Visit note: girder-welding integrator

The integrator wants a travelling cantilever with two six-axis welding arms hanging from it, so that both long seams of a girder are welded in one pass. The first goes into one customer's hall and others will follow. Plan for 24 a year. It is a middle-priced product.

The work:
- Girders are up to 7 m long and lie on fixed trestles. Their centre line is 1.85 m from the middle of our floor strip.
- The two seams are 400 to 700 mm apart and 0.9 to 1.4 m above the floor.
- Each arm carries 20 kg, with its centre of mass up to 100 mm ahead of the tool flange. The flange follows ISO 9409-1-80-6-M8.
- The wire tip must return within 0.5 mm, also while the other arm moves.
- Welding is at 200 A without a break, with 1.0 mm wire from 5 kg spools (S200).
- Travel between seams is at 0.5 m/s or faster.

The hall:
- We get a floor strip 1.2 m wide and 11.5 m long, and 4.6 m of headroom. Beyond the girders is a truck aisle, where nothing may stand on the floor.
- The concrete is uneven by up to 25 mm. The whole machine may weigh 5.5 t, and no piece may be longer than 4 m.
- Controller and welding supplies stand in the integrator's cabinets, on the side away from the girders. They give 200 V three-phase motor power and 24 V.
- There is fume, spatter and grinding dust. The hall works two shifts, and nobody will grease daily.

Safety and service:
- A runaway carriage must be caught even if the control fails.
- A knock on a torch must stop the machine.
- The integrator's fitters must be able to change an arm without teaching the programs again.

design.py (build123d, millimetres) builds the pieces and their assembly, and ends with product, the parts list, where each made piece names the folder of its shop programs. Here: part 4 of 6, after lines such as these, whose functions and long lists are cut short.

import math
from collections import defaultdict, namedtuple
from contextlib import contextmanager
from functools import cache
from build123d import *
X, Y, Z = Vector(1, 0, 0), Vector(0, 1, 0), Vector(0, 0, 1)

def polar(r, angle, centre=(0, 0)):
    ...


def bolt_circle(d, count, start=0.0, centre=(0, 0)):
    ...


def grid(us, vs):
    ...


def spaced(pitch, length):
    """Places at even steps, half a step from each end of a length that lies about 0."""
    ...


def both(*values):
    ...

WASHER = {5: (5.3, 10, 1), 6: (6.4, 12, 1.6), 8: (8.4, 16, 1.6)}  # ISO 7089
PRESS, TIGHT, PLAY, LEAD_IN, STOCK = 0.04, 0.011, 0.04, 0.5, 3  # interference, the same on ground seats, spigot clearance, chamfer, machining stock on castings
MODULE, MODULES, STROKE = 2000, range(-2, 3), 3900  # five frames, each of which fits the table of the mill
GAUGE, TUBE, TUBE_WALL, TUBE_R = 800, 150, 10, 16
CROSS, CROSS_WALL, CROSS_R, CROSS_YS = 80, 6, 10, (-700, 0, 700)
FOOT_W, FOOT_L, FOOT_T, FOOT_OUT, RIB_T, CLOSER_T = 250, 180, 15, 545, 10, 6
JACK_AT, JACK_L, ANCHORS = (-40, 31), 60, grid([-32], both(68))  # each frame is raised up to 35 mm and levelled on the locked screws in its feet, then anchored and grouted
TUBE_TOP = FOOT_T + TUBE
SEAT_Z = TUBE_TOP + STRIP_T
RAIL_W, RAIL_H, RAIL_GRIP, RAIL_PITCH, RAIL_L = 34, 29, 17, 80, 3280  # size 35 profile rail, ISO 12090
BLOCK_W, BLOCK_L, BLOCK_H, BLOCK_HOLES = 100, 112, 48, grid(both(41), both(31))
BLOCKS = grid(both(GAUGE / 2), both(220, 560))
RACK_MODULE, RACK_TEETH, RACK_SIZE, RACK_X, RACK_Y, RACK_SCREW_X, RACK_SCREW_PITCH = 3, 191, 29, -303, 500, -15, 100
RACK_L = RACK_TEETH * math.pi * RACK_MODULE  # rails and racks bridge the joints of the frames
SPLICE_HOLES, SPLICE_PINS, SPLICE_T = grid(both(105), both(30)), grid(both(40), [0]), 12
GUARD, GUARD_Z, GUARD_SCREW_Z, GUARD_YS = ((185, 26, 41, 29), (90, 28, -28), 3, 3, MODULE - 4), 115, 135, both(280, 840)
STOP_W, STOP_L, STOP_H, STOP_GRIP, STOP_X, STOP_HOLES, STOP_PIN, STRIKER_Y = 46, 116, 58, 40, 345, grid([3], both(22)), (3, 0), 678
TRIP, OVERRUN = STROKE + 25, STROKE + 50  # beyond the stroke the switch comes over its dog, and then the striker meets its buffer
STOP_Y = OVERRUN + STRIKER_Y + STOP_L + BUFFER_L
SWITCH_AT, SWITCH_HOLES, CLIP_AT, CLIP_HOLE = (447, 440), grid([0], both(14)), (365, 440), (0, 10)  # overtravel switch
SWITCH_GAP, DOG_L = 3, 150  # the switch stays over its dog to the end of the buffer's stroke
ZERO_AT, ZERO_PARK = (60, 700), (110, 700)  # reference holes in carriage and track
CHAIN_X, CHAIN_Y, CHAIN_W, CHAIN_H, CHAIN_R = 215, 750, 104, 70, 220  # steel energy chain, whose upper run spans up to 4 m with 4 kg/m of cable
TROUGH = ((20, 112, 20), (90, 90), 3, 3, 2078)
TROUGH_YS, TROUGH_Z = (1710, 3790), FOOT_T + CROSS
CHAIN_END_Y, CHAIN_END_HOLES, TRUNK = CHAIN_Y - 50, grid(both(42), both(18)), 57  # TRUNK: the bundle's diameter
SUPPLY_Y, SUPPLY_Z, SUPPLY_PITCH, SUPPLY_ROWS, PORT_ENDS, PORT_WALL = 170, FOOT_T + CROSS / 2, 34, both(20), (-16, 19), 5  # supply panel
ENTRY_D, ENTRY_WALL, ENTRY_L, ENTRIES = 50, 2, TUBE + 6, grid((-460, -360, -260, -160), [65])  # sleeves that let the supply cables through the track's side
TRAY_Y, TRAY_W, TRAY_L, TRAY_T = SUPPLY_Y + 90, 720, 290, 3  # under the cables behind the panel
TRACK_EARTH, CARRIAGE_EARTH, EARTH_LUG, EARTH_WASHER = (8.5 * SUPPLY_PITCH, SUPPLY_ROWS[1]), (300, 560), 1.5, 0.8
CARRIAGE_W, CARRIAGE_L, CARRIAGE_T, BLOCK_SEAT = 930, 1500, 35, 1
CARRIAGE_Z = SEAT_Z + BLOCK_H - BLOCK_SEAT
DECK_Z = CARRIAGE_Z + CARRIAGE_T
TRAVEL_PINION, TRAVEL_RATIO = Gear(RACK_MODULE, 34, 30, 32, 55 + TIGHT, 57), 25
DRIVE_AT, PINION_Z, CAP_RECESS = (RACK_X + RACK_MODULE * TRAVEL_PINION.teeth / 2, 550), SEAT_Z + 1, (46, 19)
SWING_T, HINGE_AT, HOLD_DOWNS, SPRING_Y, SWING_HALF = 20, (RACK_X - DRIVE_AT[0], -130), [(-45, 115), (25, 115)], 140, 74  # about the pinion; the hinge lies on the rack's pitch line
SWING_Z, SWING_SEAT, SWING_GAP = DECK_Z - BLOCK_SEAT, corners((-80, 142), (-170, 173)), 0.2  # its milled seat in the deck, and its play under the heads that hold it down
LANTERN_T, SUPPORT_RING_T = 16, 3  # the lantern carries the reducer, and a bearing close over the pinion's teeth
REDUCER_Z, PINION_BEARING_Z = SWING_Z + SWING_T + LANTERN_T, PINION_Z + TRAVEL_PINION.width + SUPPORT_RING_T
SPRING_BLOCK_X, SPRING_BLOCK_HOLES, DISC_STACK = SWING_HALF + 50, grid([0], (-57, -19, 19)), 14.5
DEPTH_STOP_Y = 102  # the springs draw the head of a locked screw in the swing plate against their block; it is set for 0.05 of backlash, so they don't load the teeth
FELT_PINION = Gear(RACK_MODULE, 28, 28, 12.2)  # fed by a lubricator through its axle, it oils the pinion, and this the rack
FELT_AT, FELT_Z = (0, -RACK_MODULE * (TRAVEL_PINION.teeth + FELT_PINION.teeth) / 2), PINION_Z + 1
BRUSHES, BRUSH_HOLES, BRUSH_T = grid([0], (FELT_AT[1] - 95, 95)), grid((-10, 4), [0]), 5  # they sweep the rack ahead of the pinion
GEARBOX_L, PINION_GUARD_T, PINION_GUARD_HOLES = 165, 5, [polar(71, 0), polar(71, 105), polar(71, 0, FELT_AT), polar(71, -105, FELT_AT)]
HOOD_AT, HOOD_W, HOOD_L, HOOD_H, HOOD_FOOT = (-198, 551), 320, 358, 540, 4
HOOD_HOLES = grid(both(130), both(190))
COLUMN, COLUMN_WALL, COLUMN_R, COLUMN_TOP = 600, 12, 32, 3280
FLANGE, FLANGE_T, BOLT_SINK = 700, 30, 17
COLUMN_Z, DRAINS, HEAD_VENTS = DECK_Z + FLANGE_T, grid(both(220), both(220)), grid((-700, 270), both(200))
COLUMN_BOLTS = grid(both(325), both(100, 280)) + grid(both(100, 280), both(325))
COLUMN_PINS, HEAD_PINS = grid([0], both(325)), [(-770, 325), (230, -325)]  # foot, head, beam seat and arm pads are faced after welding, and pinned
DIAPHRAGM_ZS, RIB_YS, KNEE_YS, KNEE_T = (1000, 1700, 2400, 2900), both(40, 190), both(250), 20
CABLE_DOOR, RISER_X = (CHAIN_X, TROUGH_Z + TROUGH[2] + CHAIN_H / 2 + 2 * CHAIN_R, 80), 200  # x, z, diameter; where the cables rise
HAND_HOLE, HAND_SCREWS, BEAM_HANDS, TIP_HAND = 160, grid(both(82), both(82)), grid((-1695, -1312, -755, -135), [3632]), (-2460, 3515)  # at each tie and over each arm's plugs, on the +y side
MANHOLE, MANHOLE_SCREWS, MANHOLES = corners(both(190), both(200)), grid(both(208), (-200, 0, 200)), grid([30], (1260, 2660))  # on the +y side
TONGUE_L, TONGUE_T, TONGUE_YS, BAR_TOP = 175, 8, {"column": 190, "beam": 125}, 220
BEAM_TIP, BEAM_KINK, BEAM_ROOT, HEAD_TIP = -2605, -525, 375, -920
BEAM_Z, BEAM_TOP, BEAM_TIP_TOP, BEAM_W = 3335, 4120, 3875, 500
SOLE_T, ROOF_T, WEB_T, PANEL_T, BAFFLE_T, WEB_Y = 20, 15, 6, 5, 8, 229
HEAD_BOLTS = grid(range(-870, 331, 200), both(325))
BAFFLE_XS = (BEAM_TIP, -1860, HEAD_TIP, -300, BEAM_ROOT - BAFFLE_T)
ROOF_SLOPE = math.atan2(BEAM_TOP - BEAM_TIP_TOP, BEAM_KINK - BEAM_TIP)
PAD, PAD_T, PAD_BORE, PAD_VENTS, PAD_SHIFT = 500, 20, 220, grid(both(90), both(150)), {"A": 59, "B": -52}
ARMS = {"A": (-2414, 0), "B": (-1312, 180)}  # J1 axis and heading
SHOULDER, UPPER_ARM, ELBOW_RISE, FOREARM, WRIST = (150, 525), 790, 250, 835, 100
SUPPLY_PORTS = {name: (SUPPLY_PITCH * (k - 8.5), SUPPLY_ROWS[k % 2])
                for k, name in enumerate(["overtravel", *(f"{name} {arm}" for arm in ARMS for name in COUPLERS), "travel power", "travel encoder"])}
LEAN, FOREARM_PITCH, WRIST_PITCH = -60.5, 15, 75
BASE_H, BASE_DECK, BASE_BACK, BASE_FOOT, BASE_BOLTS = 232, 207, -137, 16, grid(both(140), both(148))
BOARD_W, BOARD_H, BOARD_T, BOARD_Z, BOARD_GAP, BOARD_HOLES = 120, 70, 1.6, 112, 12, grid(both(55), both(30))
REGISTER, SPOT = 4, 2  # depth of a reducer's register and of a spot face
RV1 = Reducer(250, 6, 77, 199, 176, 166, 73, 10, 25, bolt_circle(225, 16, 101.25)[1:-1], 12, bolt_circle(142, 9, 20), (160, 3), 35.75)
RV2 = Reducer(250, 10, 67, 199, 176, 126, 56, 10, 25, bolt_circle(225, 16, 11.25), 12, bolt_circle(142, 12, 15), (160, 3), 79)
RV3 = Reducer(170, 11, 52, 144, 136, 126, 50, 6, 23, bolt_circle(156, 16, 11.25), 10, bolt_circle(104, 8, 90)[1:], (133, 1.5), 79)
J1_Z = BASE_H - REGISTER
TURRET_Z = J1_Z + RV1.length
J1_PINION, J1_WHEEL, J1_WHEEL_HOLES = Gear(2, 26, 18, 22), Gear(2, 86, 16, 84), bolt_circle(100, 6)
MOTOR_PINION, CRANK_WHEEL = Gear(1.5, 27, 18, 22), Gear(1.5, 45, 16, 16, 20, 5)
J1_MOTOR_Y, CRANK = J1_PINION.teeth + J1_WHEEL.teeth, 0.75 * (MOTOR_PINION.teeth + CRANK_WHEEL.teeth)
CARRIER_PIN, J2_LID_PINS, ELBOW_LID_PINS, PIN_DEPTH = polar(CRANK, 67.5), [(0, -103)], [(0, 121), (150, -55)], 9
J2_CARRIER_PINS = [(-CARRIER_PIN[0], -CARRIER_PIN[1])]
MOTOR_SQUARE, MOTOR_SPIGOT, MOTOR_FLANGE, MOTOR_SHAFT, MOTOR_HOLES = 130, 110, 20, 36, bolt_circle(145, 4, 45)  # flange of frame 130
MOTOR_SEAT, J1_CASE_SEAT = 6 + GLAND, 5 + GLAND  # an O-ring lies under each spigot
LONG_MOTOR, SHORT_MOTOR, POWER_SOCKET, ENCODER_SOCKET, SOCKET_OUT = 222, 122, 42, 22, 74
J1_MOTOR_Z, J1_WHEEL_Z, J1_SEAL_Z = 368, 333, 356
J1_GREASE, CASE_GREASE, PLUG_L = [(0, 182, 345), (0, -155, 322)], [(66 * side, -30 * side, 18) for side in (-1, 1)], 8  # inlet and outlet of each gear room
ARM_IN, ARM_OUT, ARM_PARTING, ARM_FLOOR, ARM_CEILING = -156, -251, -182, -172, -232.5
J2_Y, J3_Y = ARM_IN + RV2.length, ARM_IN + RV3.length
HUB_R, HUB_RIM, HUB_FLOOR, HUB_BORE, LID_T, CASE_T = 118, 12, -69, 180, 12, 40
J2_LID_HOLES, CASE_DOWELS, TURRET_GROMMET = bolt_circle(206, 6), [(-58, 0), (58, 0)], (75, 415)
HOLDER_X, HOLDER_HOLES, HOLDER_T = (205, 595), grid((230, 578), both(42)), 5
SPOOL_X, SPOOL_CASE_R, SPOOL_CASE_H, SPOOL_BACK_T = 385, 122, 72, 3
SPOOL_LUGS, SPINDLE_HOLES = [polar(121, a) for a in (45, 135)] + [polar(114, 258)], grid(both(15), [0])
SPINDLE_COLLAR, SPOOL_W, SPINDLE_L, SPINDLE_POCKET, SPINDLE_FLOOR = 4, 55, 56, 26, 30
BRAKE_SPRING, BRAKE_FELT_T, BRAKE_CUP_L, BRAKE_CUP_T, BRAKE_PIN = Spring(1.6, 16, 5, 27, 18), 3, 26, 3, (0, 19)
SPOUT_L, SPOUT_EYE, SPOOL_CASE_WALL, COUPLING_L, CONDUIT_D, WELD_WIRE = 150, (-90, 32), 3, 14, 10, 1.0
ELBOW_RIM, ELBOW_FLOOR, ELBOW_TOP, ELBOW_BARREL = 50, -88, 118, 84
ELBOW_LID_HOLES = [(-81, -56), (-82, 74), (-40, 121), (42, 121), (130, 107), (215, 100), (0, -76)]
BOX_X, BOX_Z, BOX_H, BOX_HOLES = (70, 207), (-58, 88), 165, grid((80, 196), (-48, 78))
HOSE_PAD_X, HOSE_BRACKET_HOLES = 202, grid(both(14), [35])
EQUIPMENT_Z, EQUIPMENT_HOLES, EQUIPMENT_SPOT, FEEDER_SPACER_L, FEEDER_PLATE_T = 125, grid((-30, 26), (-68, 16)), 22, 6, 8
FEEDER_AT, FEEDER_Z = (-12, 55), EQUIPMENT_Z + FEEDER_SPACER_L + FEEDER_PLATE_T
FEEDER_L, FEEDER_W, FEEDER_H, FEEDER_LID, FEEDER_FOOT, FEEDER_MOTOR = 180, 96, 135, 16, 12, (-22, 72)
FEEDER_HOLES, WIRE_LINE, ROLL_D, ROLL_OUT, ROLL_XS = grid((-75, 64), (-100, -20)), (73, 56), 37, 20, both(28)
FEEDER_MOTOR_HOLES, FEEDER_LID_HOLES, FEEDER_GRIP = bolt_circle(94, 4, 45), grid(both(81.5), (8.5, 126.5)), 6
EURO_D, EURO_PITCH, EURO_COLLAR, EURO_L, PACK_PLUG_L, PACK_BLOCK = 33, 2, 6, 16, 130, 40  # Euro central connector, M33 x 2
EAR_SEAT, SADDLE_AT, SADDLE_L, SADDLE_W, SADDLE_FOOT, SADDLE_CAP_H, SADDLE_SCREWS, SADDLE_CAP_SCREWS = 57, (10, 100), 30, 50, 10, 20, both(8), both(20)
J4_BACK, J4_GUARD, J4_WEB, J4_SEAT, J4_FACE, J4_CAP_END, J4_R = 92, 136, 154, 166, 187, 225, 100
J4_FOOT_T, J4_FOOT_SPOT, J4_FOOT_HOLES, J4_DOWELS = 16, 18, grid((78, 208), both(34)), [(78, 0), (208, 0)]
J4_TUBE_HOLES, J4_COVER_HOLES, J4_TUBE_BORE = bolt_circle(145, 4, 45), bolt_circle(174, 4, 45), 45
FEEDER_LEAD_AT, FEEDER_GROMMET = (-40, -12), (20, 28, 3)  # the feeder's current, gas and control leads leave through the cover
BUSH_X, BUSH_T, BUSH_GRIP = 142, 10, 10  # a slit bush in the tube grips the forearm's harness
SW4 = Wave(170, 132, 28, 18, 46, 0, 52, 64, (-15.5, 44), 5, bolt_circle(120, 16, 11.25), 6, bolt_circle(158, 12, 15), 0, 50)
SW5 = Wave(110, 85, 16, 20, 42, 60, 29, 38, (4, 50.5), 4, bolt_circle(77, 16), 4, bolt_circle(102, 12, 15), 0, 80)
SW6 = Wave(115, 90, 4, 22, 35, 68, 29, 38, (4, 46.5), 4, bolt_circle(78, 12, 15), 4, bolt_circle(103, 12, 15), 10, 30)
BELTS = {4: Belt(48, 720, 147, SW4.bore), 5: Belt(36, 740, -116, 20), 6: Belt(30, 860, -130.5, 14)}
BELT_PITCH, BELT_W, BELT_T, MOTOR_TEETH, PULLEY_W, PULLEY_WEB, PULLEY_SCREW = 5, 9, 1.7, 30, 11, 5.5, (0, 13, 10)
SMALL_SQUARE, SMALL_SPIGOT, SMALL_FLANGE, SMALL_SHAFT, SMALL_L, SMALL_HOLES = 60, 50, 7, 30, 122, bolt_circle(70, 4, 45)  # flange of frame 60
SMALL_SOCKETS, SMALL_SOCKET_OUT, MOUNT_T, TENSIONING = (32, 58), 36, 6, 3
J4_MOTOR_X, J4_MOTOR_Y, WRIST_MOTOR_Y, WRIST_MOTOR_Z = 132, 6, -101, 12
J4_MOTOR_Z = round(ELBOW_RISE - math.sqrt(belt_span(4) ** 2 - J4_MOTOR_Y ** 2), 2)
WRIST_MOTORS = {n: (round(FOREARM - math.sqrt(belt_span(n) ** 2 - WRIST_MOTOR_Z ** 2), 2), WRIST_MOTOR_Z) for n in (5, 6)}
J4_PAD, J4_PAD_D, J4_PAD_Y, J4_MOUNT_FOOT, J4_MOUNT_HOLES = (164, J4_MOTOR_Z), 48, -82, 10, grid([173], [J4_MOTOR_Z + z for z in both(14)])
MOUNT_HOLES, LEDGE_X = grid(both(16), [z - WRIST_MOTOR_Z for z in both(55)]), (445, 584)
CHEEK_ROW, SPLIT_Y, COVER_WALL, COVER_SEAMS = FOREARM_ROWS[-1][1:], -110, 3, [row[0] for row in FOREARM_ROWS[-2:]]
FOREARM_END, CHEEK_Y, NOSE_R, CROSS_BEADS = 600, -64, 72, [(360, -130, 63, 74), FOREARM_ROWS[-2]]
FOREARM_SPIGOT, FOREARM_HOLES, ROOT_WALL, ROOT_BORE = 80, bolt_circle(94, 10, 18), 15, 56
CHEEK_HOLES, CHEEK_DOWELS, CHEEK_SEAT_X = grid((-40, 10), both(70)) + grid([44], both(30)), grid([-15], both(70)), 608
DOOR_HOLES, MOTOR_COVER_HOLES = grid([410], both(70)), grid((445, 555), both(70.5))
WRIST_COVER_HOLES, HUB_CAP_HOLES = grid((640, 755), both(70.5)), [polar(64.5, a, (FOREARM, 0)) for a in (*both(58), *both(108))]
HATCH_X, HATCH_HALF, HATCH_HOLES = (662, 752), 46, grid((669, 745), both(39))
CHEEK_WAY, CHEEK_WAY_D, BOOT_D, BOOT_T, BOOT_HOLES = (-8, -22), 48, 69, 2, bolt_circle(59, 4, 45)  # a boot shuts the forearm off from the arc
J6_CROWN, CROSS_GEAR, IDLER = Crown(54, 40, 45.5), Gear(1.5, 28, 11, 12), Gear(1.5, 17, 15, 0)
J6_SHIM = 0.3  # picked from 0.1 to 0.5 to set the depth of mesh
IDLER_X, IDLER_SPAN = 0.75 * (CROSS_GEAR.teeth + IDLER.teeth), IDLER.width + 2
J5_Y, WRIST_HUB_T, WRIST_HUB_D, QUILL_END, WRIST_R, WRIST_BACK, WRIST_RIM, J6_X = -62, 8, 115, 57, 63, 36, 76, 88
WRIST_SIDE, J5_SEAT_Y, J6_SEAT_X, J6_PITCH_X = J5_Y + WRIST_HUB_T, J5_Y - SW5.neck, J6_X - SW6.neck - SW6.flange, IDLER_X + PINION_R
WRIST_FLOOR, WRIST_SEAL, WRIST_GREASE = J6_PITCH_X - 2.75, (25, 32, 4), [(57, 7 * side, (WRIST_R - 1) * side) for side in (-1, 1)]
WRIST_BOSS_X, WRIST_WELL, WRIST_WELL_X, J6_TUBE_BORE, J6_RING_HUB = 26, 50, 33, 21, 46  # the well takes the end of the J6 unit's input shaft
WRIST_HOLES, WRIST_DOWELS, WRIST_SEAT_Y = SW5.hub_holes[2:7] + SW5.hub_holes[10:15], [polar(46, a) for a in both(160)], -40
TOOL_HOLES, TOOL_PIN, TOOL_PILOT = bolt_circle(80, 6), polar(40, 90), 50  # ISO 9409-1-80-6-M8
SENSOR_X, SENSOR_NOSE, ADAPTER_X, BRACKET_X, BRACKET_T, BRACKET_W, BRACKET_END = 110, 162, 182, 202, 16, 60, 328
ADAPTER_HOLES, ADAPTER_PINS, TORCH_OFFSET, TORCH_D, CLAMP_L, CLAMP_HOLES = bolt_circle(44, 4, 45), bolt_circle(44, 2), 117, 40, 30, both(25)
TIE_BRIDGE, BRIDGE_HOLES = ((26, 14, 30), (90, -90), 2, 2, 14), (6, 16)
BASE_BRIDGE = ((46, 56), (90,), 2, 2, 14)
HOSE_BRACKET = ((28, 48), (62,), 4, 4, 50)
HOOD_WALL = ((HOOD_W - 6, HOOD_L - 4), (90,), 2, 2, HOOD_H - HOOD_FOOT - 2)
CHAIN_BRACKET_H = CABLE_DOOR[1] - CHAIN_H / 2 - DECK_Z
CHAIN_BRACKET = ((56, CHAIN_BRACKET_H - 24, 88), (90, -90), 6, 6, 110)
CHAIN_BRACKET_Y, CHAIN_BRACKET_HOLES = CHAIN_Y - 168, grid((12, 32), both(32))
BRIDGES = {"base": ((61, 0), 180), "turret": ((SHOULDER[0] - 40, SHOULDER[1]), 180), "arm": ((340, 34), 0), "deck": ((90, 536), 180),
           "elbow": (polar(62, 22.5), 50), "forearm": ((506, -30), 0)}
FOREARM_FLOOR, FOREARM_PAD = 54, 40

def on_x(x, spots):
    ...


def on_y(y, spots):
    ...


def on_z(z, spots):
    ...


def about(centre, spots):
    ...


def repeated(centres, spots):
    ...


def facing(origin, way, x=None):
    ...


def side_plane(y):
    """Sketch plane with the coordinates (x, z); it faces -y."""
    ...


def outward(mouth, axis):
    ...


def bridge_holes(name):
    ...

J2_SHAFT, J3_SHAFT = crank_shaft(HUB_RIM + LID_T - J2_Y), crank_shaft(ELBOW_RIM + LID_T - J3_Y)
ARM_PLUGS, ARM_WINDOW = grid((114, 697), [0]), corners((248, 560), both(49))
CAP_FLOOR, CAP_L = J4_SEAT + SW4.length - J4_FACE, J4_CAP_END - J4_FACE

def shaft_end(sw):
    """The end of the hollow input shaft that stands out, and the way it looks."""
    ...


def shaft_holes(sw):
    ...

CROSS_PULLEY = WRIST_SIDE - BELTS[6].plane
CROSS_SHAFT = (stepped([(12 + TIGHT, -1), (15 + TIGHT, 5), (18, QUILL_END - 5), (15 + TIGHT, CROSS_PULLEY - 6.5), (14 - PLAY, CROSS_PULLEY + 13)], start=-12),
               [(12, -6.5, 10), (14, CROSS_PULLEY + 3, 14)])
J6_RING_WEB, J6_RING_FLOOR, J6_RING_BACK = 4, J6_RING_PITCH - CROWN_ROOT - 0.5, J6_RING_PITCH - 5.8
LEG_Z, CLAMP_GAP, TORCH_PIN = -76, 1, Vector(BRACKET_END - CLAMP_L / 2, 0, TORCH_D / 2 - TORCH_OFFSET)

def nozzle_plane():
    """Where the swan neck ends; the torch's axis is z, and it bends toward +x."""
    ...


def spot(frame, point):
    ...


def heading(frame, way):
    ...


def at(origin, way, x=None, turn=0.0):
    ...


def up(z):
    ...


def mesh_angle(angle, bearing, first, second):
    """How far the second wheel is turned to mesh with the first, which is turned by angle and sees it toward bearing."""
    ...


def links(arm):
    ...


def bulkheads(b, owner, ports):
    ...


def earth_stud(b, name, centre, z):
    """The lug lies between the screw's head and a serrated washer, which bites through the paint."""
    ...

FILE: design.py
def build_track(b):
    for n in MODULES:
        y, end = n * MODULE, int(n / MODULES[-1])
        with b.aside(f"track frame {MODULES.index(n) + 1}", Z, 300):
            crosses, tubes = b.put("Cross tube", [Pos(0, y + v, FOOT_T + CROSS / 2) for v in CROSS_YS if y + v]), []  # the middle bay is left free for the supply cables
            for side, strip in ((-1, "Rack strip"), (1, "Guide strip")):
                tube = b.put("Entry tube" if (n, side) == (0, 1) else "Long tube", at((side * GAUGE / 2, y, FOOT_T + TUBE / 2), Z, X * side), X * side, weld=crosses)
                feet = b.put("Foot plate", [at((side * FOOT_OUT, y + v, FOOT_T * (side < 0)), Z * side, X * side) for v in CROSS_YS], -Z, weld=tube)
                ribs = b.put("Foot rib", [at((side * (GAUGE + TUBE) / 2, y + v + side * RIB_T / 2, FOOT_T), Y * -side, X * side) for v in CROSS_YS], X * side, 100, weld=tube)
                b.joins += [[rib, foot, "weld"] for rib, foot in zip(ribs, feet)]
                b.put(strip, Pos(side * GAUGE / 2, y, TUBE_TOP), Z, weld=tube)
                tubes.append(tube)
                if end:
                    b.put("Closing plate", at((side * GAUGE / 2, y + end * MODULE / 2, FOOT_T + TUBE / 2), Y * end), Y * end, weld=tube)
            if end:
                b.put("Switch dog", Pos(SWITCH_AT[0], SWITCH_AT[1] + end * (TRIP + DOG_L / 2), TUBE_TOP), Z, weld=tube)
            if n == 0:
                b.put("Supply panel", at((0, SUPPLY_Y, SUPPLY_Z), Y, -X), -Z, 120, weld=tubes)
                b.put("Cable tray", Pos(0, TRAY_Y, FOOT_T - TRAY_T), -Z, weld=tubes)
                b.put("Entry sleeve", [facing(p, X) for p in on_x(GAUGE / 2, ENTRIES)], X, ENTRY_L + 10, weld=tube)
    jacks = [spot(foot, JACK_AT)[:2] for foot in b.places["Foot plate"]]
    b.set_screws(16, JACK_L, on_z(JACK_L, jacks), Z)
    b.put("Thin nut M16", on_z(FOOT_T, jacks), Z, JACK_L)
    b.on("track", b.place("Supply panel-1"))
    bulkheads(b, "supply", SUPPLY_PORTS)
    earth_stud(b, "track earth", TRACK_EARTH, PORT_WALL)
    b.put("Nut M8", at((*TRACK_EARTH, 0), -Z), -Z, 15)
    b.on("track", Location())
    for side, y in grid((-1, 1), [(n - 0.5) * MODULE for n in MODULES[1:]]):
        x = side * (GAUGE - TUBE) / 2
        splice = b.put("Splice plate", at((x, y, FOOT_T + TUBE / 2), X * -side), X * -side, 30)
        b.then(Z * 200)
        b.screws(12, 30, on_x(x - side * SPLICE_T, about((y, FOOT_T + TUBE / 2), SPLICE_HOLES)), X * -side)
        b.dowels(10, 24, on_x(x + side * (24 - SPLICE_T), about((y, FOOT_T + TUBE / 2), SPLICE_PINS)), X * -side, splice)
    for y in TROUGH_YS:
        under = [f"Cross tube-{k}" for k, place in enumerate(b.places["Cross tube"], 1) if abs(place.position.Y - y) < TROUGH[4] / 2 + 10]
        b.put("Chain trough", at((CHAIN_X - 62, y, TROUGH_Z + 26), X, -Z), Z, 120, weld=under)
    for rail in grid(both(GAUGE / 2), (-RAIL_L, 0, RAIL_L)):
        b.put("Guide rail", Pos(*rail, SEAT_Z), Z)
        b.screws(8, 30, on_z(SEAT_Z + RAIL_GRIP, about(rail, grid([0], spaced(RAIL_PITCH, RAIL_L)))), Z)
    holes = spaced(RACK_SCREW_PITCH, RACK_L)
    for n in MODULES:
        b.put("Rack", Pos(RACK_X, RACK_Y + n * RACK_L, SEAT_Z), Z)
        b.screws(8, 40, on_z(SEAT_Z + RACK_SIZE, about((RACK_X, RACK_Y + n * len(holes) * RACK_SCREW_PITCH), grid([RACK_SCREW_X], holes))), Z)


def stop_blocks(b, distance, z, way, buffers):
    """Two pinned blocks: those on the track carry buffers, which those under the carriage strike."""
    for side in (-1, 1):
        place = at((STOP_X, side * distance, z), way, X)
        block = b.put("Stop block", place, way)
        b.screws(12, 55, on_z(z + way.Z * STOP_GRIP, about((STOP_X, side * distance), STOP_HOLES)), way)
        b.dowels(12, 50, on_z(z - way.Z * 14, about((STOP_X, side * distance), [STOP_PIN])), way, block)
        if buffers:
            b.put("Buffer", place * at((0, -side * STOP_L / 2, STOP_H / 2), Y * -side), Y * -side, 20)


def large_motor(b, size, place, turn, rotor_body, way=None, travel=60):
    """Gives stator and rotor."""
    end = place * up(SHORT_MOTOR if size == "Short" else LONG_MOTOR)
    return b.unit([(f"{size} motor stator", place, None), (f"{size} motor rotor", place * Rot(0, 0, turn), rotor_body),
                   (f"{size} motor brake", end, None), (f"{size} motor encoder", end, None)], way, travel)[:2]


TRAVEL_MOTOR = Pos(*DRIVE_AT, REDUCER_Z + GEARBOX_L) * Rot(0, 0, -45)
PINION_TURN = 180 + math.degrees(math.remainder(DRIVE_AT[1] - RACK_Y + RACK_L / 2, math.pi * RACK_MODULE) / (DRIVE_AT[0] - RACK_X))


def build_carriage(b):
    b.on("carriage", Location())
    for y in sorted({y for _, y in BLOCKS}):
        b.put("Guide block", [Pos(x, y, SEAT_Z) * Rot(0, 0, 180 * (y < 0)) for x in both(GAUGE / 2)], Y, 1.5 * RAIL_L + BLOCK_L - y)
    with b.aside("carriage", Z, 150):
        deck = b.put("Carriage plate", up(CARRIAGE_Z))
        stop_blocks(b, STRIKER_Y, CARRIAGE_Z, -Z, buffers=False)
        b.put("Overtravel switch", at((*SWITCH_AT, CARRIAGE_Z), -Z), -Z)
        b.screws(4, 16, on_z(CARRIAGE_Z - 8, about(SWITCH_AT, SWITCH_HOLES)), -Z)
        felt_at = Pos(*DRIVE_AT) * Pos(*FELT_AT)
        _, felt = b.unit([("Felt pinion axle", felt_at * up(CARRIAGE_Z), None),
                          ("Felt pinion", felt_at * up(FELT_Z) * Rot(0, 0, mesh_angle(PINION_TURN, -90, TRAVEL_PINION, FELT_PINION)), "felt pinion")], -Z)
        b.put("Rack brush", on_z(CARRIAGE_Z, about(DRIVE_AT, BRUSHES)), -Z)
        b.screws(5, 12, on_z(CARRIAGE_Z - BRUSH_T, about(DRIVE_AT, repeated(BRUSHES, BRUSH_HOLES))), -Z)
        b.put("Pinion guard", Pos(*DRIVE_AT, CARRIAGE_Z), -Z)
        b.screws(5, 12, on_z(CARRIAGE_Z - PINION_GUARD_T, about(DRIVE_AT, PINION_GUARD_HOLES)), -Z)
        b.put("Zero bush", Pos(*ZERO_AT, DECK_Z - 30), Z, press=deck)
    b.screws(10, 35, on_z(DECK_Z - 11, repeated(BLOCKS, BLOCK_HOLES)), Z)
    b.put("Zero pin", Pos(*ZERO_PARK, DECK_Z - 30), Z, rests=deck)

    b.on("carriage", Pos(*DRIVE_AT, SWING_Z))
    push, stop = (at((SWING_HALF, y, SWING_T / 2 + 1), X) for y in (SPRING_Y, DEPTH_STOP_Y))
    behind = up(SPRING_BLOCK_X + 12.5 - SWING_HALF)
    b.put("Swing plate", way=Z)
    b.put("Hinge shaft", Pos(*HINGE_AT, 5 - CARRIAGE_T), Z, press=deck)
    b.put("Hold-down sleeve", on_z(0, HOLD_DOWNS), Z)
    b.screws(12, 50, on_z(SWING_T + 6, HOLD_DOWNS), Z)
    b.put("Disc springs", push, X)
    b.put("Spring plunger", push * up(-12), X, 35)
    b.put("Spring block", Pos(SPRING_BLOCK_X, SPRING_Y), Z)
    b.screws(8, 45, on_z(30, about((SPRING_BLOCK_X, SPRING_Y), SPRING_BLOCK_HOLES)), Z)
    b.screws(10, 40, [(push * behind).position], X)
    b.put("Thin nut M10", stop, Z)
    b.screws(10, 80, [(stop * behind).position], X)
    turn = Rot(0, 0, PINION_TURN)
    face, cap_z = REDUCER_Z - SWING_Z, PINION_Z - SWING_Z + CAP_RECESS[1] - 6
    with b.aside("travel reducer", Z, 160):
        _, output, coupling = b.unit([("Travel reducer case", up(face), None), ("Travel reducer output", up(face) * turn, "travel pinion"), ("Travel reducer input", up(face), "travel rotor")])
        lantern = b.put("Pinion lantern", up(SWING_T), -Z, 120)
        with b.aside("travel pinion", -Z, 100):
            pinion = b.put("Travel pinion", up(PINION_Z - SWING_Z) * turn, body="travel pinion", press=output)
            b.put("Support ring", up(PINION_BEARING_Z - SUPPORT_RING_T - SWING_Z), Z, body="travel pinion")
            b.seated(b.bearing("6011", up(PINION_BEARING_Z - SWING_Z), "travel pinion", Z, 60), pinion, lantern)
        b.body = "travel pinion"
        b.put("Pinion cap", up(cap_z), -Z)
        b.screws(12, 30, on_z(cap_z, [(0, 0)]), -Z)
        b.body = "carriage"
    b.screws(8, 45, on_z(face + 15, MOTOR_HOLES), Z)
    b.put("Lubricator", Pos(*FELT_AT), Z, 34)
    b.then(-Y * 50, Z * 300)
    motor = large_motor(b, "Travel", b.frame.inverse() * TRAVEL_MOTOR, 45, "travel rotor", Z)
    b.screws(8, 35, on_z(face + GEARBOX_L + MOTOR_FLANGE, bolt_circle(145, 4)), Z)
    b.joints.append({"name": "travel", "type": "slide", "on": "track", "moves": "carriage", "at": [-GAUGE / 2, 0, SEAT_Z + RAIL_H], "axis": [0, 1, 0], "range": both(STROKE)})
    b.geared("travel pinion", (0, 0, PINION_Z - SWING_Z), Z, "travel", math.degrees(1 / (DRIVE_AT[0] - RACK_X)), [pinion, "Rack-3"])  # it runs over all five racks
    b.geared("felt pinion", (*FELT_AT, FELT_Z - SWING_Z), Z, "travel pinion", -TRAVEL_PINION.teeth / FELT_PINION.teeth, [felt, pinion])
    b.geared("travel rotor", (0, 0, GEARBOX_L), Z, "travel pinion", TRAVEL_RATIO, [coupling, output], unit=True)
    b.drives.append({"joint": "travel", "by": motor, "rated": 3500, "peak": 9000, "speed": 640, "brake": True})

    b.on("track", Location())
    stop_blocks(b, STOP_Y, TUBE_TOP, Z, buffers=True)
    for side, middle in grid((-1, 1), [n * MODULE for n in MODULES]):
        x = side * ((GAUGE + TUBE) / 2 + GUARD[2])
        b.put("Rail guard", at((x, middle, GUARD_Z), X * -side, Z), X * side, 180)
        b.screws(6, 16, on_x(x, grid([middle + y for y in GUARD_YS], [GUARD_SCREW_Z])), X * side)


def build_cantilever(b):
    b.on("carriage", Location())
    with b.aside("column", Z, 600):
        corner = (-COLUMN / 2, 0, (COLUMN_Z + COLUMN_TOP) / 2)
        front = b.put("Column front shell", at(corner, X, -Y))
        for z in DIAPHRAGM_ZS:
            diaphragm = b.put("Column diaphragm", up(z), Y, COLUMN, weld=front)
            if z in DIAPHRAGM_ZS[::2]:
                b.put("Tie tongue", at((RISER_X - 30 - TONGUE_T, TONGUE_YS["column"], z + BAFFLE_T), X, Z), Y, COLUMN, weld=diaphragm)
        shells = [front, b.put("Column rear shell", at(corner, X, Y), Y, COLUMN, weld=front)]
        foot = b.put("Column foot", up(DECK_Z), -Z, weld=shells)
        head = b.put("Column head", up(COLUMN_TOP), Z, weld=shells)
        for side, y in grid((-1, 1), RIB_YS):
            b.put("Column rib", at((side * COLUMN / 2, y + side * RIB_T / 2, COLUMN_Z), Y * -side, X * side), X * side, weld=[foot, shells[y > 0]])
        for y, shell in zip(KNEE_YS, shells):
            b.put("Knee gusset", at((-COLUMN / 2, y + KNEE_T / 2, COLUMN_TOP), -Y), -X, 700, weld=[head, shell])
    b.screws_from_sides(16, 45, on_z(COLUMN_Z - BOLT_SINK, COLUMN_BOLTS), Z, (X, -X, Y, -Y), 500)
    b.dowels(12, 50, on_z(COLUMN_Z - 50, COLUMN_PINS), Z, foot)
    with b.aside("beam", Z, 100):
        sole = b.put("Beam sole", up(BEAM_Z))
        walls = [b.put(f"Beam {name}", at((x, 0, BEAM_Z + SOLE_T), X), Z, weld=sole)
                 for name, x in zip(("tip plate", "outer diaphragm", "middle diaphragm", "inner diaphragm", "root plate"), BAFFLE_XS)]
        for x, wall in zip(BAFFLE_XS[3:0:-1], walls[3:0:-1]):
            b.put("Tie tongue", Pos(x + BAFFLE_T, TONGUE_YS["beam"], BEAM_Z + SOLE_T + BAR_TOP - TONGUE_T), Y, BEAM_W, weld=wall)
        webs = b.put("Beam front web", side_plane(-WEB_Y), -Y, weld=[sole, *walls]), b.put("Beam rear web", side_plane(WEB_Y + WEB_T), Y, weld=[sole, *walls])
        b.put("Beam front panel", side_plane(-WEB_Y - WEB_T), -Y, weld=webs[0])
        b.put("Beam rear panel", side_plane(WEB_Y + WEB_T + PANEL_T), Y, weld=webs[1])
        b.put("Beam level roof", up(BEAM_TOP - ROOF_T), Z, weld=webs)
        b.put("Beam sloping roof", Pos(BEAM_KINK, 0, BEAM_TOP - ROOF_T) * Rot(0, -math.degrees(ROOF_SLOPE), 0), Z, weld=webs)
        b.put("Beam seat", up(COLUMN_TOP + FLANGE_T), -Z, weld=sole)
        for pad, (x, _) in zip(("Outer arm pad", "Inner arm pad"), ARMS.values()):
            b.put(pad, Pos(x, 0, BEAM_Z - PAD_T), -Z, weld=sole)
    b.screws_from_sides(16, 35, on_z(COLUMN_TOP + BOLT_SINK, HEAD_BOLTS), -Z, (Y, -Y))
    b.dowels(12, 50, on_z(COLUMN_TOP + 50, HEAD_PINS), -Z, head)
    b.put("Chain bracket", at((CHAIN_X, CHAIN_BRACKET_Y, DECK_Z), Z, Y), Y, 200)
    b.screws(6, 16, on_z(DECK_Z + CHAIN_BRACKET[2], [(CHAIN_X + v, CHAIN_BRACKET_Y + u) for u, v in CHAIN_BRACKET_HOLES]), Z)
    b.marks["deck"] = b.put("Tie bridge", at((*BRIDGES["deck"][0], DECK_Z), Z, -X), Z)
    b.put("Cable clip", Pos(*CLIP_AT, DECK_Z), Z)
    b.screws(4, 8, on_z(DECK_Z + TIE_BRIDGE[2], bridge_holes("deck") + about(CLIP_AT, [CLIP_HOLE])), Z)
    earth_stud(b, "carriage earth", CARRIAGE_EARTH, DECK_Z)
    b.put("Door grommet", at(*on_y(COLUMN / 2, [CABLE_DOOR[:2]]), Y), Y)
    for body, z, length in (("track", TROUGH_Z + TROUGH[2], 16), ("carriage", DECK_Z + CHAIN_BRACKET_H, 12)):
        b.on(body, Pos(CHAIN_X, CHAIN_END_Y, z))
        b.put("Chain end", way=Y, travel=200)
        b.screws(6, length, on_z(6, CHAIN_END_HOLES), Z)
        b.then(Z * 70, Y * 300)
    b.on("carriage", Location())
    b.put("Energy chain", b.place("Chain end-1"), Y, 60, snap="Chain end-2")


def close_hand_holes(b):
    b.on("carriage", Location())
    for cover, y, centres, screws, length in (("Manhole cover", COLUMN / 2, MANHOLES, MANHOLE_SCREWS, 12), ("Hand hole cover", WEB_Y + WEB_T, BEAM_HANDS, HAND_SCREWS, 12),
                                              ("Hand hole cover", WEB_Y + WEB_T + PANEL_T, [TIP_HAND], HAND_SCREWS, 16)):
        b.put(cover, [facing(p, Y) for p in on_y(y, centres)], Y)
        b.screws(6, length, on_y(y + 2, repeated(centres, screws)), Y)


def build_hood(b):
    b.on("carriage", Pos(*HOOD_AT, DECK_Z))
    wall = at((2 - HOOD_W / 2, -HOOD_L / 2, HOOD_FOOT + HOOD_WALL[4] / 2), Y)
    with b.aside("motor hood", Z, HOOD_H):
        walls = [b.put("Hood cable wall", wall)]
        walls.append(b.put("Hood wall", Rot(0, 0, 180) * wall, -X, weld=walls[0]))
        b.put("Hood lid", up(HOOD_H - 2), Z, weld=walls)
        for turn, side in zip((180, 0), walls):
            b.put("Hood foot", Rot(0, 0, turn) * Pos(0, HOOD_HOLES[-1][1]), -Z, weld=side)
    b.screws(6, 16, on_z(HOOD_FOOT, HOOD_HOLES), Z)


def tie_bridge(b, name, y, way, tucked=0):
    foot, angle = BRIDGES[name]
    b.marks[name] = b.put("Tie bridge", at(*on_y(y, [foot]), way, *on_y(0, [polar(1, angle)])), way, 20)
    b.then(*on_y(0, [polar(-tucked, angle)] * bool(tucked)), way * 250)
    b.marks[f"{name} screwed"] = b.screws(4, 8, on_y(y + way.Y * TIE_BRIDGE[2], bridge_holes(name)), way)[0]


def grease_plugs(b, mouths, axis, m, place=Location()):
    for mouth in mouths:
        b.set_screws(m, PLUG_L, [Vector(spot(place, mouth))], Vector(heading(place, outward(mouth, axis))))

def coaxial_drive(b, arm, n, face, lid, size, socket_turn, lid_screws):
    """Input shaft, lid, spur pair and motor of J2 or J3; face and lid are frames on the axis, with the crank toward their -y."""
    crank, rotor, offset = f"J{n} crank {arm}", f"J{n} rotor {arm}", Pos(0, -CRANK)
    key, = (J2_SHAFT if n == 2 else J3_SHAFT)[1]
    with b.aside(f"J{n} shaft and lid {arm}", Y, 220):  # on the bench, so that the press doesn't bear on the reducer
        shaft = b.put(f"J{n} input shaft", face * offset, body=crank)
        with b.aside(f"J{n} lid {arm}", Y, 60):
            cover = b.put("J2 lid" if n == 2 else "Elbow lid", lid * up(-LID_T))
            b.seated(b.bearing("6903", lid * offset * up(-7), crank, Y), shaft, cover)
            b.put("Dowel 5x16", [lid * Pos(*p, -9) for p in CASE_DOWELS], Y, press=cover)
        b.put("Key 5x5x18", face * offset * up(key[1]), Plane(face).x_dir, 10, crank)
        wheel = b.put("Crank wheel", lid * offset * up(CRANK_WHEEL.width + CRANK_WHEEL.hub_length) * Rot(180, 0, 0), Y, 30, crank, press=shaft)
    b.screws(6, *lid_screws, Y)
    with b.aside(f"J{n} gear case {arm}", Y, 60):
        b.put("Gear case", lid)
        grease_plugs(b, CASE_GREASE, X, 8, lid)
    b.o_ring((MOTOR_SPIGOT - 6, 3), lid * up(CASE_T - MOTOR_SEAT), Y)
    turn = mesh_angle(0, 90, CRANK_WHEEL, MOTOR_PINION)
    with b.aside(f"J{n} motor {arm}", Y, 60):
        motor = large_motor(b, size, lid * up(CASE_T) * Rot(0, 0, socket_turn), turn - socket_turn, rotor)
        pinion = b.put("Motor pinion", lid * up(CASE_T - MOTOR_SHAFT) * Rot(0, 0, turn), -Y, 30, rotor, press=motor[1])
    b.screws(8, 70, [(lid * Pos(*p, CASE_T + MOTOR_FLANGE)).position for p in MOTOR_HOLES], Y)
    b.geared(crank, (face * offset).position, Y, f"J{n} {arm}", RV2.ratio if n == 2 else -RV3.ratio, [b.last(f"J{n} reducer crank"), b.last(f"J{n} reducer case")], unit=True)
    b.geared(rotor, lid.position, Y, crank, -CRANK_WHEEL.teeth / MOTOR_PINION.teeth, [pinion, wheel])
    return motor


J1_MOTOR = Pos(0, J1_MOTOR_Y, J1_MOTOR_Z) * Rot(0, 0, 90)
J2_LID_TOP, J3_LID_TOP = at((SHOULDER[0], HUB_RIM + LID_T, SHOULDER[1]), Y, -X), at((0, ELBOW_RIM + LID_T, 0), Y)
SMALL_MOTOR = {4: at((J4_MOTOR_X, J4_MOTOR_Y, J4_MOTOR_Z), -X, Z), **{n: at(*on_y(WRIST_MOTOR_Y, [centre]), Y, -Z) for n, centre in WRIST_MOTORS.items()}}
PANEL = at((BASE_BACK, 0, 0), -X, -Y)
BOARD = at((BASE_BACK + BOARD_GAP, 0, BOARD_Z), X)


def build_shoulder(b, arm):
    base, turret, wheel_body = links(arm).base, f"turret {arm}", f"J1 wheel {arm}"
    b.on("carriage", base)
    b.put("Base")
    b.put("Base tie bracket", at((*BRIDGES["base"][0], BASE_DECK), -Z, -X), -Z, 220)
    b.screws(4, 8, on_z(BASE_DECK - BASE_BRIDGE[2], bridge_holes("base")), -Z)
    b.put("Cable pipe", up(J1_Z - 4), Z)
    b.o_ring(RV1.o_ring, up(J1_Z), Z, 160)
    b.on(turret, base)
    with b.aside(f"turret {arm}", Z, 160):
        casting = b.put("Turret")
        grease_plugs(b, J1_GREASE, Y, 8)
        b.dowels(5, 16, on_y(J2_Y + PIN_DEPTH, about(SHOULDER, J2_CARRIER_PINS)), -Y, casting)
        b.dowels(5, 16, on_y(HUB_RIM - PIN_DEPTH, about(SHOULDER, J2_LID_PINS)), Y, casting)
        b.put("J1 oil seal", at((0, 0, J1_SEAL_Z + 8), -Z), -Z, 70, press=casting)
        b.o_ring((RV1.spigot - 6, 3), at((0, 0, TURRET_Z + J1_CASE_SEAT), -Z), -Z)
        with b.aside(f"J1 reducer {arm}", -Z, 70):
            _, carrier, sleeve = b.unit([("J1 reducer case", up(J1_Z), None), ("J1 reducer carrier", up(J1_Z), "carriage"), ("J1 reducer input", up(J1_Z), wheel_body)])
            b.body = wheel_body
            b.put("J1 wheel", up(J1_WHEEL_Z), Z)
            b.screws(5, 25, on_z(J1_WHEEL_Z + J1_WHEEL.width, J1_WHEEL_HOLES), Z)
            b.body = turret
        b.screws(10, 40, on_z(TURRET_Z - RV1.case_grip, RV1.case_holes), -Z)
    b.body = "carriage"
    b.screws(12, 35, on_z(BASE_DECK + SPOT, RV1.carrier_holes), -Z)
    b.body = turret
    b.put("Grommet", at(*on_y(9, [TURRET_GROMMET]), Y), Y, 20)
    b.geared(wheel_body, (0, 0, J1_WHEEL_Z), Z, f"J1 {arm}", -RV1.ratio, [sleeve, carrier], unit=True)


def build_upper_arm(b, arm):
    frames = links(arm)
    b.on(f"upper arm {arm}", frames.upper)
    with b.aside(f"upper arm {arm}", -Y, 120):
        b.put("Upper arm")
        b.screws(8, 10, on_y(ARM_OUT, ARM_PLUGS), -Y)
        tie_bridge(b, "arm", ARM_FLOOR, -Y)
        carriers = {2: (frames.base * at((SHOULDER[0], J2_Y, SHOULDER[1]), -Y, -X), f"turret {arm}"), 3: (frames.elbow * at((0, J3_Y, 0), -Y), f"elbow {arm}")}
        for n, x, rv, length in ((2, 0, RV2, 45), (3, UPPER_ARM, RV3, 35)):
            place, body = frames.upper.inverse() * carriers[n][0], carriers[n][1]
            b.unit([(f"J{n} reducer case", at((x, ARM_IN + rv.length, 0), -Y), None), (f"J{n} reducer carrier", place, body),
                    (f"J{n} reducer crank", place * Pos(0, CRANK), f"J{n} crank {arm}")], Y)
            b.screws(rv.case_m, length, on_y(ARM_IN + rv.case_grip, about((x, 0), rv.case_holes)), Y)
            b.o_ring(rv.o_ring, place, Y, 10, body)
    b.on(f"turret {arm}", frames.base)
    b.screws(12, 35, on_y(HUB_FLOOR - SPOT, about(SHOULDER, RV2.carrier_holes)), Y)
    tie_bridge(b, "turret", HUB_FLOOR, Y, 40)


def wave_unit(b, n, arm, flange, hub, way=None):
    """flange, hub: place and body. Gives the input shaft and the output, which at J4 is the flange."""
    outer, inner, shaft = b.unit([(f"J{n} reducer flange", *flange), (f"J{n} reducer hub", *hub), (f"J{n} reducer input", flange[0], f"J{n} input {arm}")], way)
    return [shaft, outer if n == 4 else inner]


def on_input(b, piece, sw, place, web, body):
    """A wheel screwed to the end of a strain wave unit's input shaft."""
    (z, sense), link = shaft_end(sw), b.body
    end, b.body = place * at((0, 0, z), Z * sense), body
    wheel = b.put(piece, end, Plane(end).z_dir, 20)
    b.screws(3, 10, [(end * Pos(*p, web)).position for p in shaft_holes(sw)], Plane(end).z_dir)
    b.body = link
    return wheel


def flanged_pulley(b, place, way, body):
    link, b.body = b.body, body
    pulley = b.put("Flanged pulley", place, way, 40)
    b.set_screws(4, 6, [(place * Pos(*PULLEY_SCREW) * Pos(0, -PLAY / 2)).position], Plane(place).y_dir)
    b.body = link
    return pulley


def belt_drive(b, n, arm, mount, m, length, seats, way, driver, wheel, centre):
    """The motor on its mount, and the belt to the wheel at centre, which the joint driver turns. Gives the motor's case and shaft."""
    place, rotor = SMALL_MOTOR[n], f"J{n} rotor {arm}"
    back = Plane(place).z_dir
    middle = place * up(back.dot(centre - place.position))
    with b.aside(f"J{n} motor {arm}", way, 160):
        b.put(*mount)
        motor = b.unit([("Wrist motor case", place, None), ("Wrist motor shaft", place, rotor)], back, 40)
        b.screws(5, 12, [(place * Pos(*p, SMALL_FLANGE)).position for p in SMALL_HOLES], back)
        pulley = flanged_pulley(b, middle * Rot(180 * (n < 6), 0, 0), -back, rotor)
    b.put(f"Washer M{m}", [facing(p, way) for p in seats], way, 10)
    b.screws(m, length, [p + way * WASHER[m][2] for p in seats], way)
    belt = b.copy(f"J{n} belt", at(centre, back, middle.position - centre))
    b.order.append({"put": [belt], "in_place": "threaded"})
    b.hinge(rotor, b.body, rotor, place.position, -back)
    b.couples.append({"follows": rotor, "drive": driver, "between": [pulley, wheel], "belt": belt})
    return motor


def build_elbow(b, arm):
    elbow, forearm, j4_input = f"elbow {arm}", f"forearm {arm}", f"J4 input {arm}"
    axis = lambda x, spots=((0, 0),): on_x(x, about((0, ELBOW_RISE), spots))
    b.on(elbow, links(arm).elbow)
    with b.aside(f"elbow casing {arm}", Y, 20):
        casing = b.put("Elbow casing")
        b.dowels(5, 16, on_y(J3_Y + PIN_DEPTH, [CARRIER_PIN]), -Y, casing)
        b.dowels(5, 16, on_y(ELBOW_RIM - PIN_DEPTH, ELBOW_LID_PINS), Y, casing)
    b.screws(10, 30, on_y(ELBOW_FLOOR - SPOT, RV3.carrier_holes), Y)
    tie_bridge(b, "elbow", ELBOW_FLOOR, Y)
    b.put("Hose bracket", at((HOSE_PAD_X, 0, HOSE_BRACKET_HOLES[0][1] - 10), X, Z), X)
    b.screws(6, 12, on_x(HOSE_PAD_X + HOSE_BRACKET[2], HOSE_BRACKET_HOLES), X)
    b.dowels(5, 16, on_z(ELBOW_TOP - 9, J4_DOWELS), Z, casing)
    b.put("J4 housing", way=Z)
    b.screws(8, 30, on_z(ELBOW_TOP + J4_FOOT_T, J4_FOOT_HOLES), Z)

    b.body, face = forearm, at(*axis(J4_SEAT), X)
    with b.aside(f"forearm {arm}", X, 100):
        casting = b.put("Forearm", up(ELBOW_RISE))
        b.put("Cable sleeve", up(ELBOW_RISE), X, 24, glue=casting)
        b.then(-Y * 200)
        b.put("J4 output cap", at(*axis(J4_FACE), X), -X)
        b.screws(6, 20, axis(J4_FACE + CAP_FLOOR + 6.5, FOREARM_HOLES), -X)
        reducer = wave_unit(b, 4, arm, (face, forearm), (face, elbow), -X)
        b.screws(6, 30, axis(J4_SEAT + SW4.neck, SW4.flange_holes), -X)
        wheel = on_input(b, "J4 pulley", SW4, face, PULLEY_WEB, j4_input)
    b.body = elbow
    b.screws(5, 16, axis(J4_WEB + 5, SW4.hub_holes), -X)
    b.geared(j4_input, face.position, X, f"J4 {arm}", -SW4.ratio, reducer, unit=True)
    motor = belt_drive(b, 4, arm, ["J4 motor mount"], 6, 20, on_y(J4_PAD_Y + J4_MOUNT_FOOT, J4_MOUNT_HOLES), Y, j4_input, wheel, *axis(BELTS[4].plane))
    tube = b.put("J4 cable tube", at(*axis(J4_GUARD - 4), X, Y), -X, 150)
    b.screws(4, 10, axis(J4_GUARD - 4, J4_TUBE_HOLES), -X)
    b.put("J4 cable bush", at(*axis(BUSH_X), X, Y), -X, 100, press=tube)
    b.axis(arm, 4, "elbow", "forearm", *axis(J4_FACE), X, 0, motor, 60, 130, 360)


def build_wrist(b, arm):
    frames, forearm, wrist, tool = links(arm), f"forearm {arm}", f"wrist {arm}", f"tool {arm}"
    cross, idler, j5_input, j6_input = f"J6 cross shaft {arm}", f"J6 idler {arm}", f"J5 input {arm}", f"J6 input {arm}"
    side, j5, j6 = at((0, WRIST_SIDE, 0), -Y), at((FOREARM, J5_Y, 0), -Y), at((J6_X, 0, 0), -X)
    line, (gear_key, pulley_key) = side * Rot(0, 0, mesh_angle(0, 180, IDLER, CROSS_GEAR)), CROSS_SHAFT[1]

    b.on(forearm, frames.forearm)
    tie_bridge(b, "forearm", FOREARM_PAD, -Y)
    with b.aside(f"wrist unit {arm}", X, 200):
        cheek = b.put("Cheek")
        b.dowels(5, 16, on_x(FOREARM_END + 8, CHEEK_DOWELS), -X, cheek)
        for k, piece in enumerate(("Cable boot", "Boot ring"), 1):
            b.put(piece, at((FOREARM_END - k * BOOT_T, *CHEEK_WAY), X), -X)
        b.screws(3, 10, on_x(FOREARM_END - 2 * BOOT_T, about(CHEEK_WAY, BOOT_HOLES)), -X)
        j5_reducer = wave_unit(b, 5, arm, (j5, forearm), (j5 * Rot(0, 0, WRIST_PITCH), wrist), -Y)
        b.screws(4, 30, on_y(J5_SEAT_Y - SW5.flange, about((FOREARM, 0), SW5.flange_holes)), -Y)

        b.on(wrist, frames.wrist)
        with b.aside(f"wrist hub {arm}", Y, 120):
            hub = b.put("Wrist hub", side)
            b.dowels(3, 10, on_y(WRIST_SIDE - 5, WRIST_DOWELS), Y, hub)
            with b.aside(cross, Y, 100):
                cross_shaft = b.put("J6 cross shaft", line, body=cross)
                b.seated(b.bearing("6802", side, cross, Y), cross_shaft, hub)
                b.put("Key 4x4x10", line * up(gear_key[1]), Plane(line).x_dir, 10, cross)
                cross_gear = b.put("J6 cross gear", line * up(-12), Y, 20, cross, press=cross_shaft)
            b.seated(b.bearing("6802", side * up(QUILL_END - 5), cross, -Y, 50), cross_shaft, hub)
            rings = b.bearing("688", side * Pos(IDLER_X, 0), idler, Y)
            idler_gear = b.put("J6 idler", side * Pos(IDLER_X, 0), Y, 30, idler)
            b.seated(rings, idler_gear, hub)
        with b.aside(f"wrist housing {arm}", Y, 50):
            housing = b.put("Wrist housing")
            b.seated(b.bearing("688", side * Pos(IDLER_X, 0, -5 - IDLER_SPAN), idler, -Y, 40), idler_gear, housing)
            b.put("J6 tube seal", at((WRIST_WELL_X - WRIST_SEAL[2], 0, 0), X), X, press=housing)
            grease_plugs(b, WRIST_GREASE, Z, 6)
        b.screws(4, 30, on_y(WRIST_SEAT_Y, WRIST_HOLES), Y)
        with b.aside(f"J6 reducer {arm}", X, 60):
            j6_reducer = wave_unit(b, 6, arm, (j6, wrist), (j6, tool))
            b.put("J6 gear shim", j6 * up(SW6.shaft_span[1]), -X, 20, j6_input)
            ring = on_input(b, "J6 ring gear", SW6, j6 * up(J6_SHIM), J6_RING_WEB, j6_input)
        b.screws(4, 20, on_x(J6_X - SW6.neck - SW6.sunk, SW6.flange_holes), X)
        b.body = tool
        with b.aside(f"tool flange {arm}", X, 80):
            flange = b.put("Tool flange", at(j6.position, X))
            b.put("J6 cable tube", at((WRIST_BOSS_X - 1, 0, 0), X), -X, 20, press=flange)
        b.screws(4, 16, on_x(J6_X + 7.5, SW6.hub_holes), X)

        b.on(forearm, frames.forearm)
        wheels = {5: on_input(b, "J5 pulley", SW5, j5, PULLEY_WEB, j5_input)}
        line = frames.forearm.inverse() * frames.wrist * line
        b.put("Key 5x5x14", line * up(pulley_key[1]), Plane(line).x_dir, 10, cross)
        wheels[6] = flanged_pulley(b, line * up(CROSS_PULLEY), -Y, cross)
    b.screws(6, 20, on_x(CHEEK_SEAT_X, CHEEK_HOLES), X)
    b.then(X * 40, Y * 400)
    motors = {n: belt_drive(b, n, arm, ["Wrist motor mount", at(SMALL_MOTOR[n].position, -Y)], 5, 20, on_y(WRIST_MOTOR_Y - MOUNT_T, about(WRIST_MOTORS[n], MOUNT_HOLES)), -Y,
                            driver, wheels[n], Vector(FOREARM, BELTS[n].plane, 0)) for n, driver in ((5, j5_input), (6, cross))}

    b.axis(arm, 5, "forearm", "wrist", j5.position, -Y, WRIST_PITCH, motors[5], 52, 115, 360)
    b.geared(j5_input, j5.position, -Y, f"J5 {arm}", SW5.ratio + 1, j5_reducer, unit=True)
    b.on(wrist, frames.wrist)
    b.axis(arm, 6, "wrist", "tool", j6.position, X, 0, motors[6], 27, 50, 550, **{"with": f"J5 {arm}"})
    b.geared(j6_input, j6.position, X, f"J6 {arm}", SW6.ratio + 1, j6_reducer, unit=True)
    b.geared(idler, (IDLER_X, WRIST_SEAT_Y, 0), -Y, j6_input, -J6_CROWN.teeth / IDLER.teeth, [idler_gear, ring])
    b.geared(cross, side.position, -Y, idler, -IDLER.teeth / CROSS_GEAR.teeth, [cross_gear, idler_gear])


def build_torch(b, arm):
    b.on(f"tool {arm}", links(arm).wrist)
    torch = at((0, 0, -TORCH_OFFSET), X, Z)
    flange = b.put("Sensor flange", at((WRIST, 0, 0), X), X)
    b.dowels(8, 24, on_x(WRIST - 8, [TOOL_PIN]), X, flange)
    b.put("Shock sensor", at((SENSOR_X, 0, 0), X), X)
    b.screws(8, 30, on_x(SENSOR_X + 10, TOOL_HOLES), X)
    adapter = b.put("Torch adapter", at((ADAPTER_X, 0, 0), X), X)
    b.dowels(5, 35, on_x(ADAPTER_X - 7.5, ADAPTER_PINS), X, adapter)
    bracket = b.put("Torch bracket", way=X)
    b.screws(5, 40, on_x(BRACKET_X + 10.5, ADAPTER_HOLES), X)
    b.dowels(4, 10, [TORCH_PIN + Z * 7], -Z, bracket)
    b.unit([("Torch body", torch, None), ("Torch nut", torch, None), ("Torch neck", torch, None), ("Torch nozzle", torch * Location(nozzle_plane()), None)], -Z)
    b.put("Torch clamp", at((BRACKET_END - CLAMP_L, 0, -TORCH_OFFSET), X, -Y), -Z, clamp=b.last("Torch body"))
    b.screws(5, 25, on_z(-TORCH_OFFSET - 12, grid([BRACKET_END - CLAMP_L / 2], CLAMP_HOLES)), -Z)


def build_main_drives(b, arm):
    """They close the rooms in which the harness is tied."""
    frames, rotor, turn = links(arm), f"J1 rotor {arm}", mesh_angle(0, 90, J1_WHEEL, J1_PINION) - 90
    b.on(f"turret {arm}", frames.base)
    j2_motor = coaxial_drive(b, arm, 2, J2_LID_TOP * up(J2_Y - HUB_RIM - LID_T), J2_LID_TOP, "Large", -90, (20, on_y(HUB_RIM + LID_T, about(SHOULDER, J2_LID_HOLES))))
    b.o_ring((MOTOR_SPIGOT - 6, 3), J1_MOTOR * up(-MOTOR_SEAT), Z, 300)
    with b.aside(f"J1 motor {arm}", Z, 300):
        motor = large_motor(b, "Large", J1_MOTOR, turn, rotor)
        pinion = b.put("J1 pinion", J1_MOTOR * up(-MOTOR_SHAFT) * Rot(0, 0, turn), -Z, 30, rotor, press=motor[1])
    b.screws(8, 30, on_z(J1_MOTOR_Z + MOTOR_FLANGE, about((0, J1_MOTOR_Y), MOTOR_HOLES)), Z)
    b.then(Z * 300)
    b.geared(rotor, (0, J1_MOTOR_Y, J1_WHEEL_Z), Z, f"J1 wheel {arm}", -J1_WHEEL.teeth / J1_PINION.teeth, [pinion, b.last("J1 wheel")])
    b.axis(arm, 1, "carriage", "turret", (0, 0, TURRET_Z), Z, 0, motor, 980, 2450, 195)
    b.axis(arm, 2, "turret", "upper arm", (SHOULDER[0], ARM_IN + 30, SHOULDER[1]), Y, LEAN, j2_motor, 1176, 2940, 175)
    b.on(f"elbow {arm}", frames.elbow)
    motor = coaxial_drive(b, arm, 3, at((0, J3_Y, 0), Y), J3_LID_TOP, "Short", 0, (25, on_y(ELBOW_RIM + LID_T, ELBOW_LID_HOLES)))
    b.axis(arm, 3, "upper arm", "elbow", (0, ARM_IN + 20, 0), -Y, LEAN + FOREARM_PITCH, motor, 412, 1030, 180)
    b.marks["motors"] = b.last("Screw M8x70")


def build_covers(b, arm):
    frames = links(arm)
    b.on(f"forearm {arm}", frames.forearm)
    for cover, holes in (("Motor cover", MOTOR_COVER_HOLES), ("Wrist cover", WRIST_COVER_HOLES), ("Hub cap", HUB_CAP_HOLES), ("Harness door", DOOR_HOLES)):
        b.put(cover, way=-Y)
        b.screws(4, 16, on_y(SPLIT_Y - 6, holes), -Y)
    b.put("Cheek hatch", side_plane(CHEEK_Y - 1), Y)
    b.put("Button screw M4x8", [facing(p, Y) for p in on_y(CHEEK_Y - 1, HATCH_HOLES)], Y, 12)
    b.on(f"elbow {arm}", frames.elbow)
    with b.aside(f"J4 rear cover {arm}", -X, 60):
        b.put("J4 rear cover", at((J4_BACK, 0, ELBOW_RISE), -X))
        b.put("Feeder lead grommet", at(*on_x(J4_BACK - FEEDER_GROMMET[2], about((0, ELBOW_RISE), [FEEDER_LEAD_AT])), -X), -X, 20)
    b.put("Button screw M4x8", [facing(p, -X) for p in on_x(J4_BACK - 3, about((0, ELBOW_RISE), J4_COVER_HOLES))], -X, 12)
    b.put("Plug cover", J3_LID_TOP, Y, BOX_H + 10)
    b.screws(4, 16, on_y(ELBOW_RIM + LID_T + 8, BOX_HOLES), Y)
    b.on(f"upper arm {arm}", frames.upper * Location(side_plane(ARM_OUT)))
    spool = Pos(SPOOL_X, 0, HOLDER_T + SPOOL_BACK_T)
    with b.aside(f"wire spool {arm}", Z, 90):
        b.put("Spool holder plate")
        b.put("Spool support plate", spool * up(-SPOOL_BACK_T), Z)
        spindle = b.put("Spool spindle", spool, Z)
        b.screws(6, 20, on_z(0, about((SPOOL_X, 0), SPINDLE_HOLES)), -Z)
        b.unit([(piece, spool * up(SPINDLE_COLLAR), None) for piece in ("Wire spool", "Wire coil")], Z, 70)
        b.set_screws(8, 60, [(spool * up(SPINDLE_FLOOR + 40)).position], Z)
        b.dowels(4, 20, [(spool * Pos(*BRAKE_PIN, SPINDLE_L - 10)).position], Z, spindle)
        brake = spool * up(SPINDLE_COLLAR + SPOOL_W + BRAKE_FELT_T)
        with b.aside(f"spool brake {arm}", Z, 60):
            cup = b.put("Spool brake cup", brake)
            b.put("Spool brake felt", brake * up(-BRAKE_FELT_T), -Z, glue=cup)
        spring = brake * up(BRAKE_CUP_T - BRAKE_CUP_L)
        for piece, z in (("Spool brake spring", 0), ("Washer M8", BRAKE_SPRING.fitted_length), ("Lock nut M8", BRAKE_SPRING.fitted_length + WASHER[8][2])):
            b.put(piece, spring * up(z), Z)
        with b.aside(f"spool case {arm}", Z, 90):
            case = b.put("Spool case", spool)
            b.put("Insert M4", [spool * at((*p, 0), -Z) for p in SPOOL_LUGS], -Z, 12, press=case)
            eye = spool * at((SPOUT_L, *SPOUT_EYE), X)
            b.put("Conduit coupling", eye, X, 20)
            b.put("Thin nut M12", eye * up(-SPOOL_CASE_WALL - 6), -X, 20)
            b.then(Vector(-130, 50), -Z * 80)
        b.screws(4, 10, on_z(HOLDER_T, about((SPOOL_X, 0), SPOOL_LUGS)), -Z)
    b.screws(6, 16, on_z(HOLDER_T, HOLDER_HOLES), Z)


def build_wire_feed(b, arm):
    frames, feeder = links(arm), Pos(*FEEDER_AT, FEEDER_Z)
    b.on(f"elbow {arm}", frames.elbow)
    b.put("Feeder spacer", on_z(EQUIPMENT_Z, EQUIPMENT_HOLES), Z, 20)
    b.put("Feeder plate", up(FEEDER_Z - FEEDER_PLATE_T), Z)
    b.screws(8, 25, on_z(FEEDER_Z, EQUIPMENT_HOLES), Z)
    with b.aside(f"wire feeder {arm}", Z, 240):
        b.unit([("Wire feeder", feeder, None), ("Feeder motor", feeder * at(*on_y(0, [FEEDER_MOTOR]), -Y), None), ("Feeder lid", feeder, None)])
        b.screws(5, 16, [feeder.position + p for p in on_y(-FEEDER_GRIP, about(FEEDER_MOTOR, FEEDER_MOTOR_HOLES))], -Y)
        b.screws(4, 16, [feeder.position + p for p in on_y(FEEDER_W + FEEDER_GRIP, FEEDER_LID_HOLES)], Y)
    b.screws(6, 20, on_z(FEEDER_Z + FEEDER_FOOT, about(FEEDER_AT, FEEDER_HOLES)), Z)
    b.put("Hose pack plug", feeder * at((FEEDER_L / 2 + EURO_COLLAR, *WIRE_LINE), X, Z), X, 30)
    b.on(f"wrist {arm}", frames.wrist * at((*SADDLE_AT, 0), X, Z))
    b.put("Hose saddle", way=-Y)
    b.marks["saddle screwed"] = b.screws(5, 20, on_y(SADDLE_AT[1] - EAR_SEAT - SADDLE_FOOT, grid([0], SADDLE_SCREWS)), -Y)[0]
    b.put("Hose saddle cap", Rot(0, 0, 180), -Y)
    b.screws(4, 30, on_y(-SADDLE_CAP_H, grid(SADDLE_CAP_SCREWS, [0])), -Y)
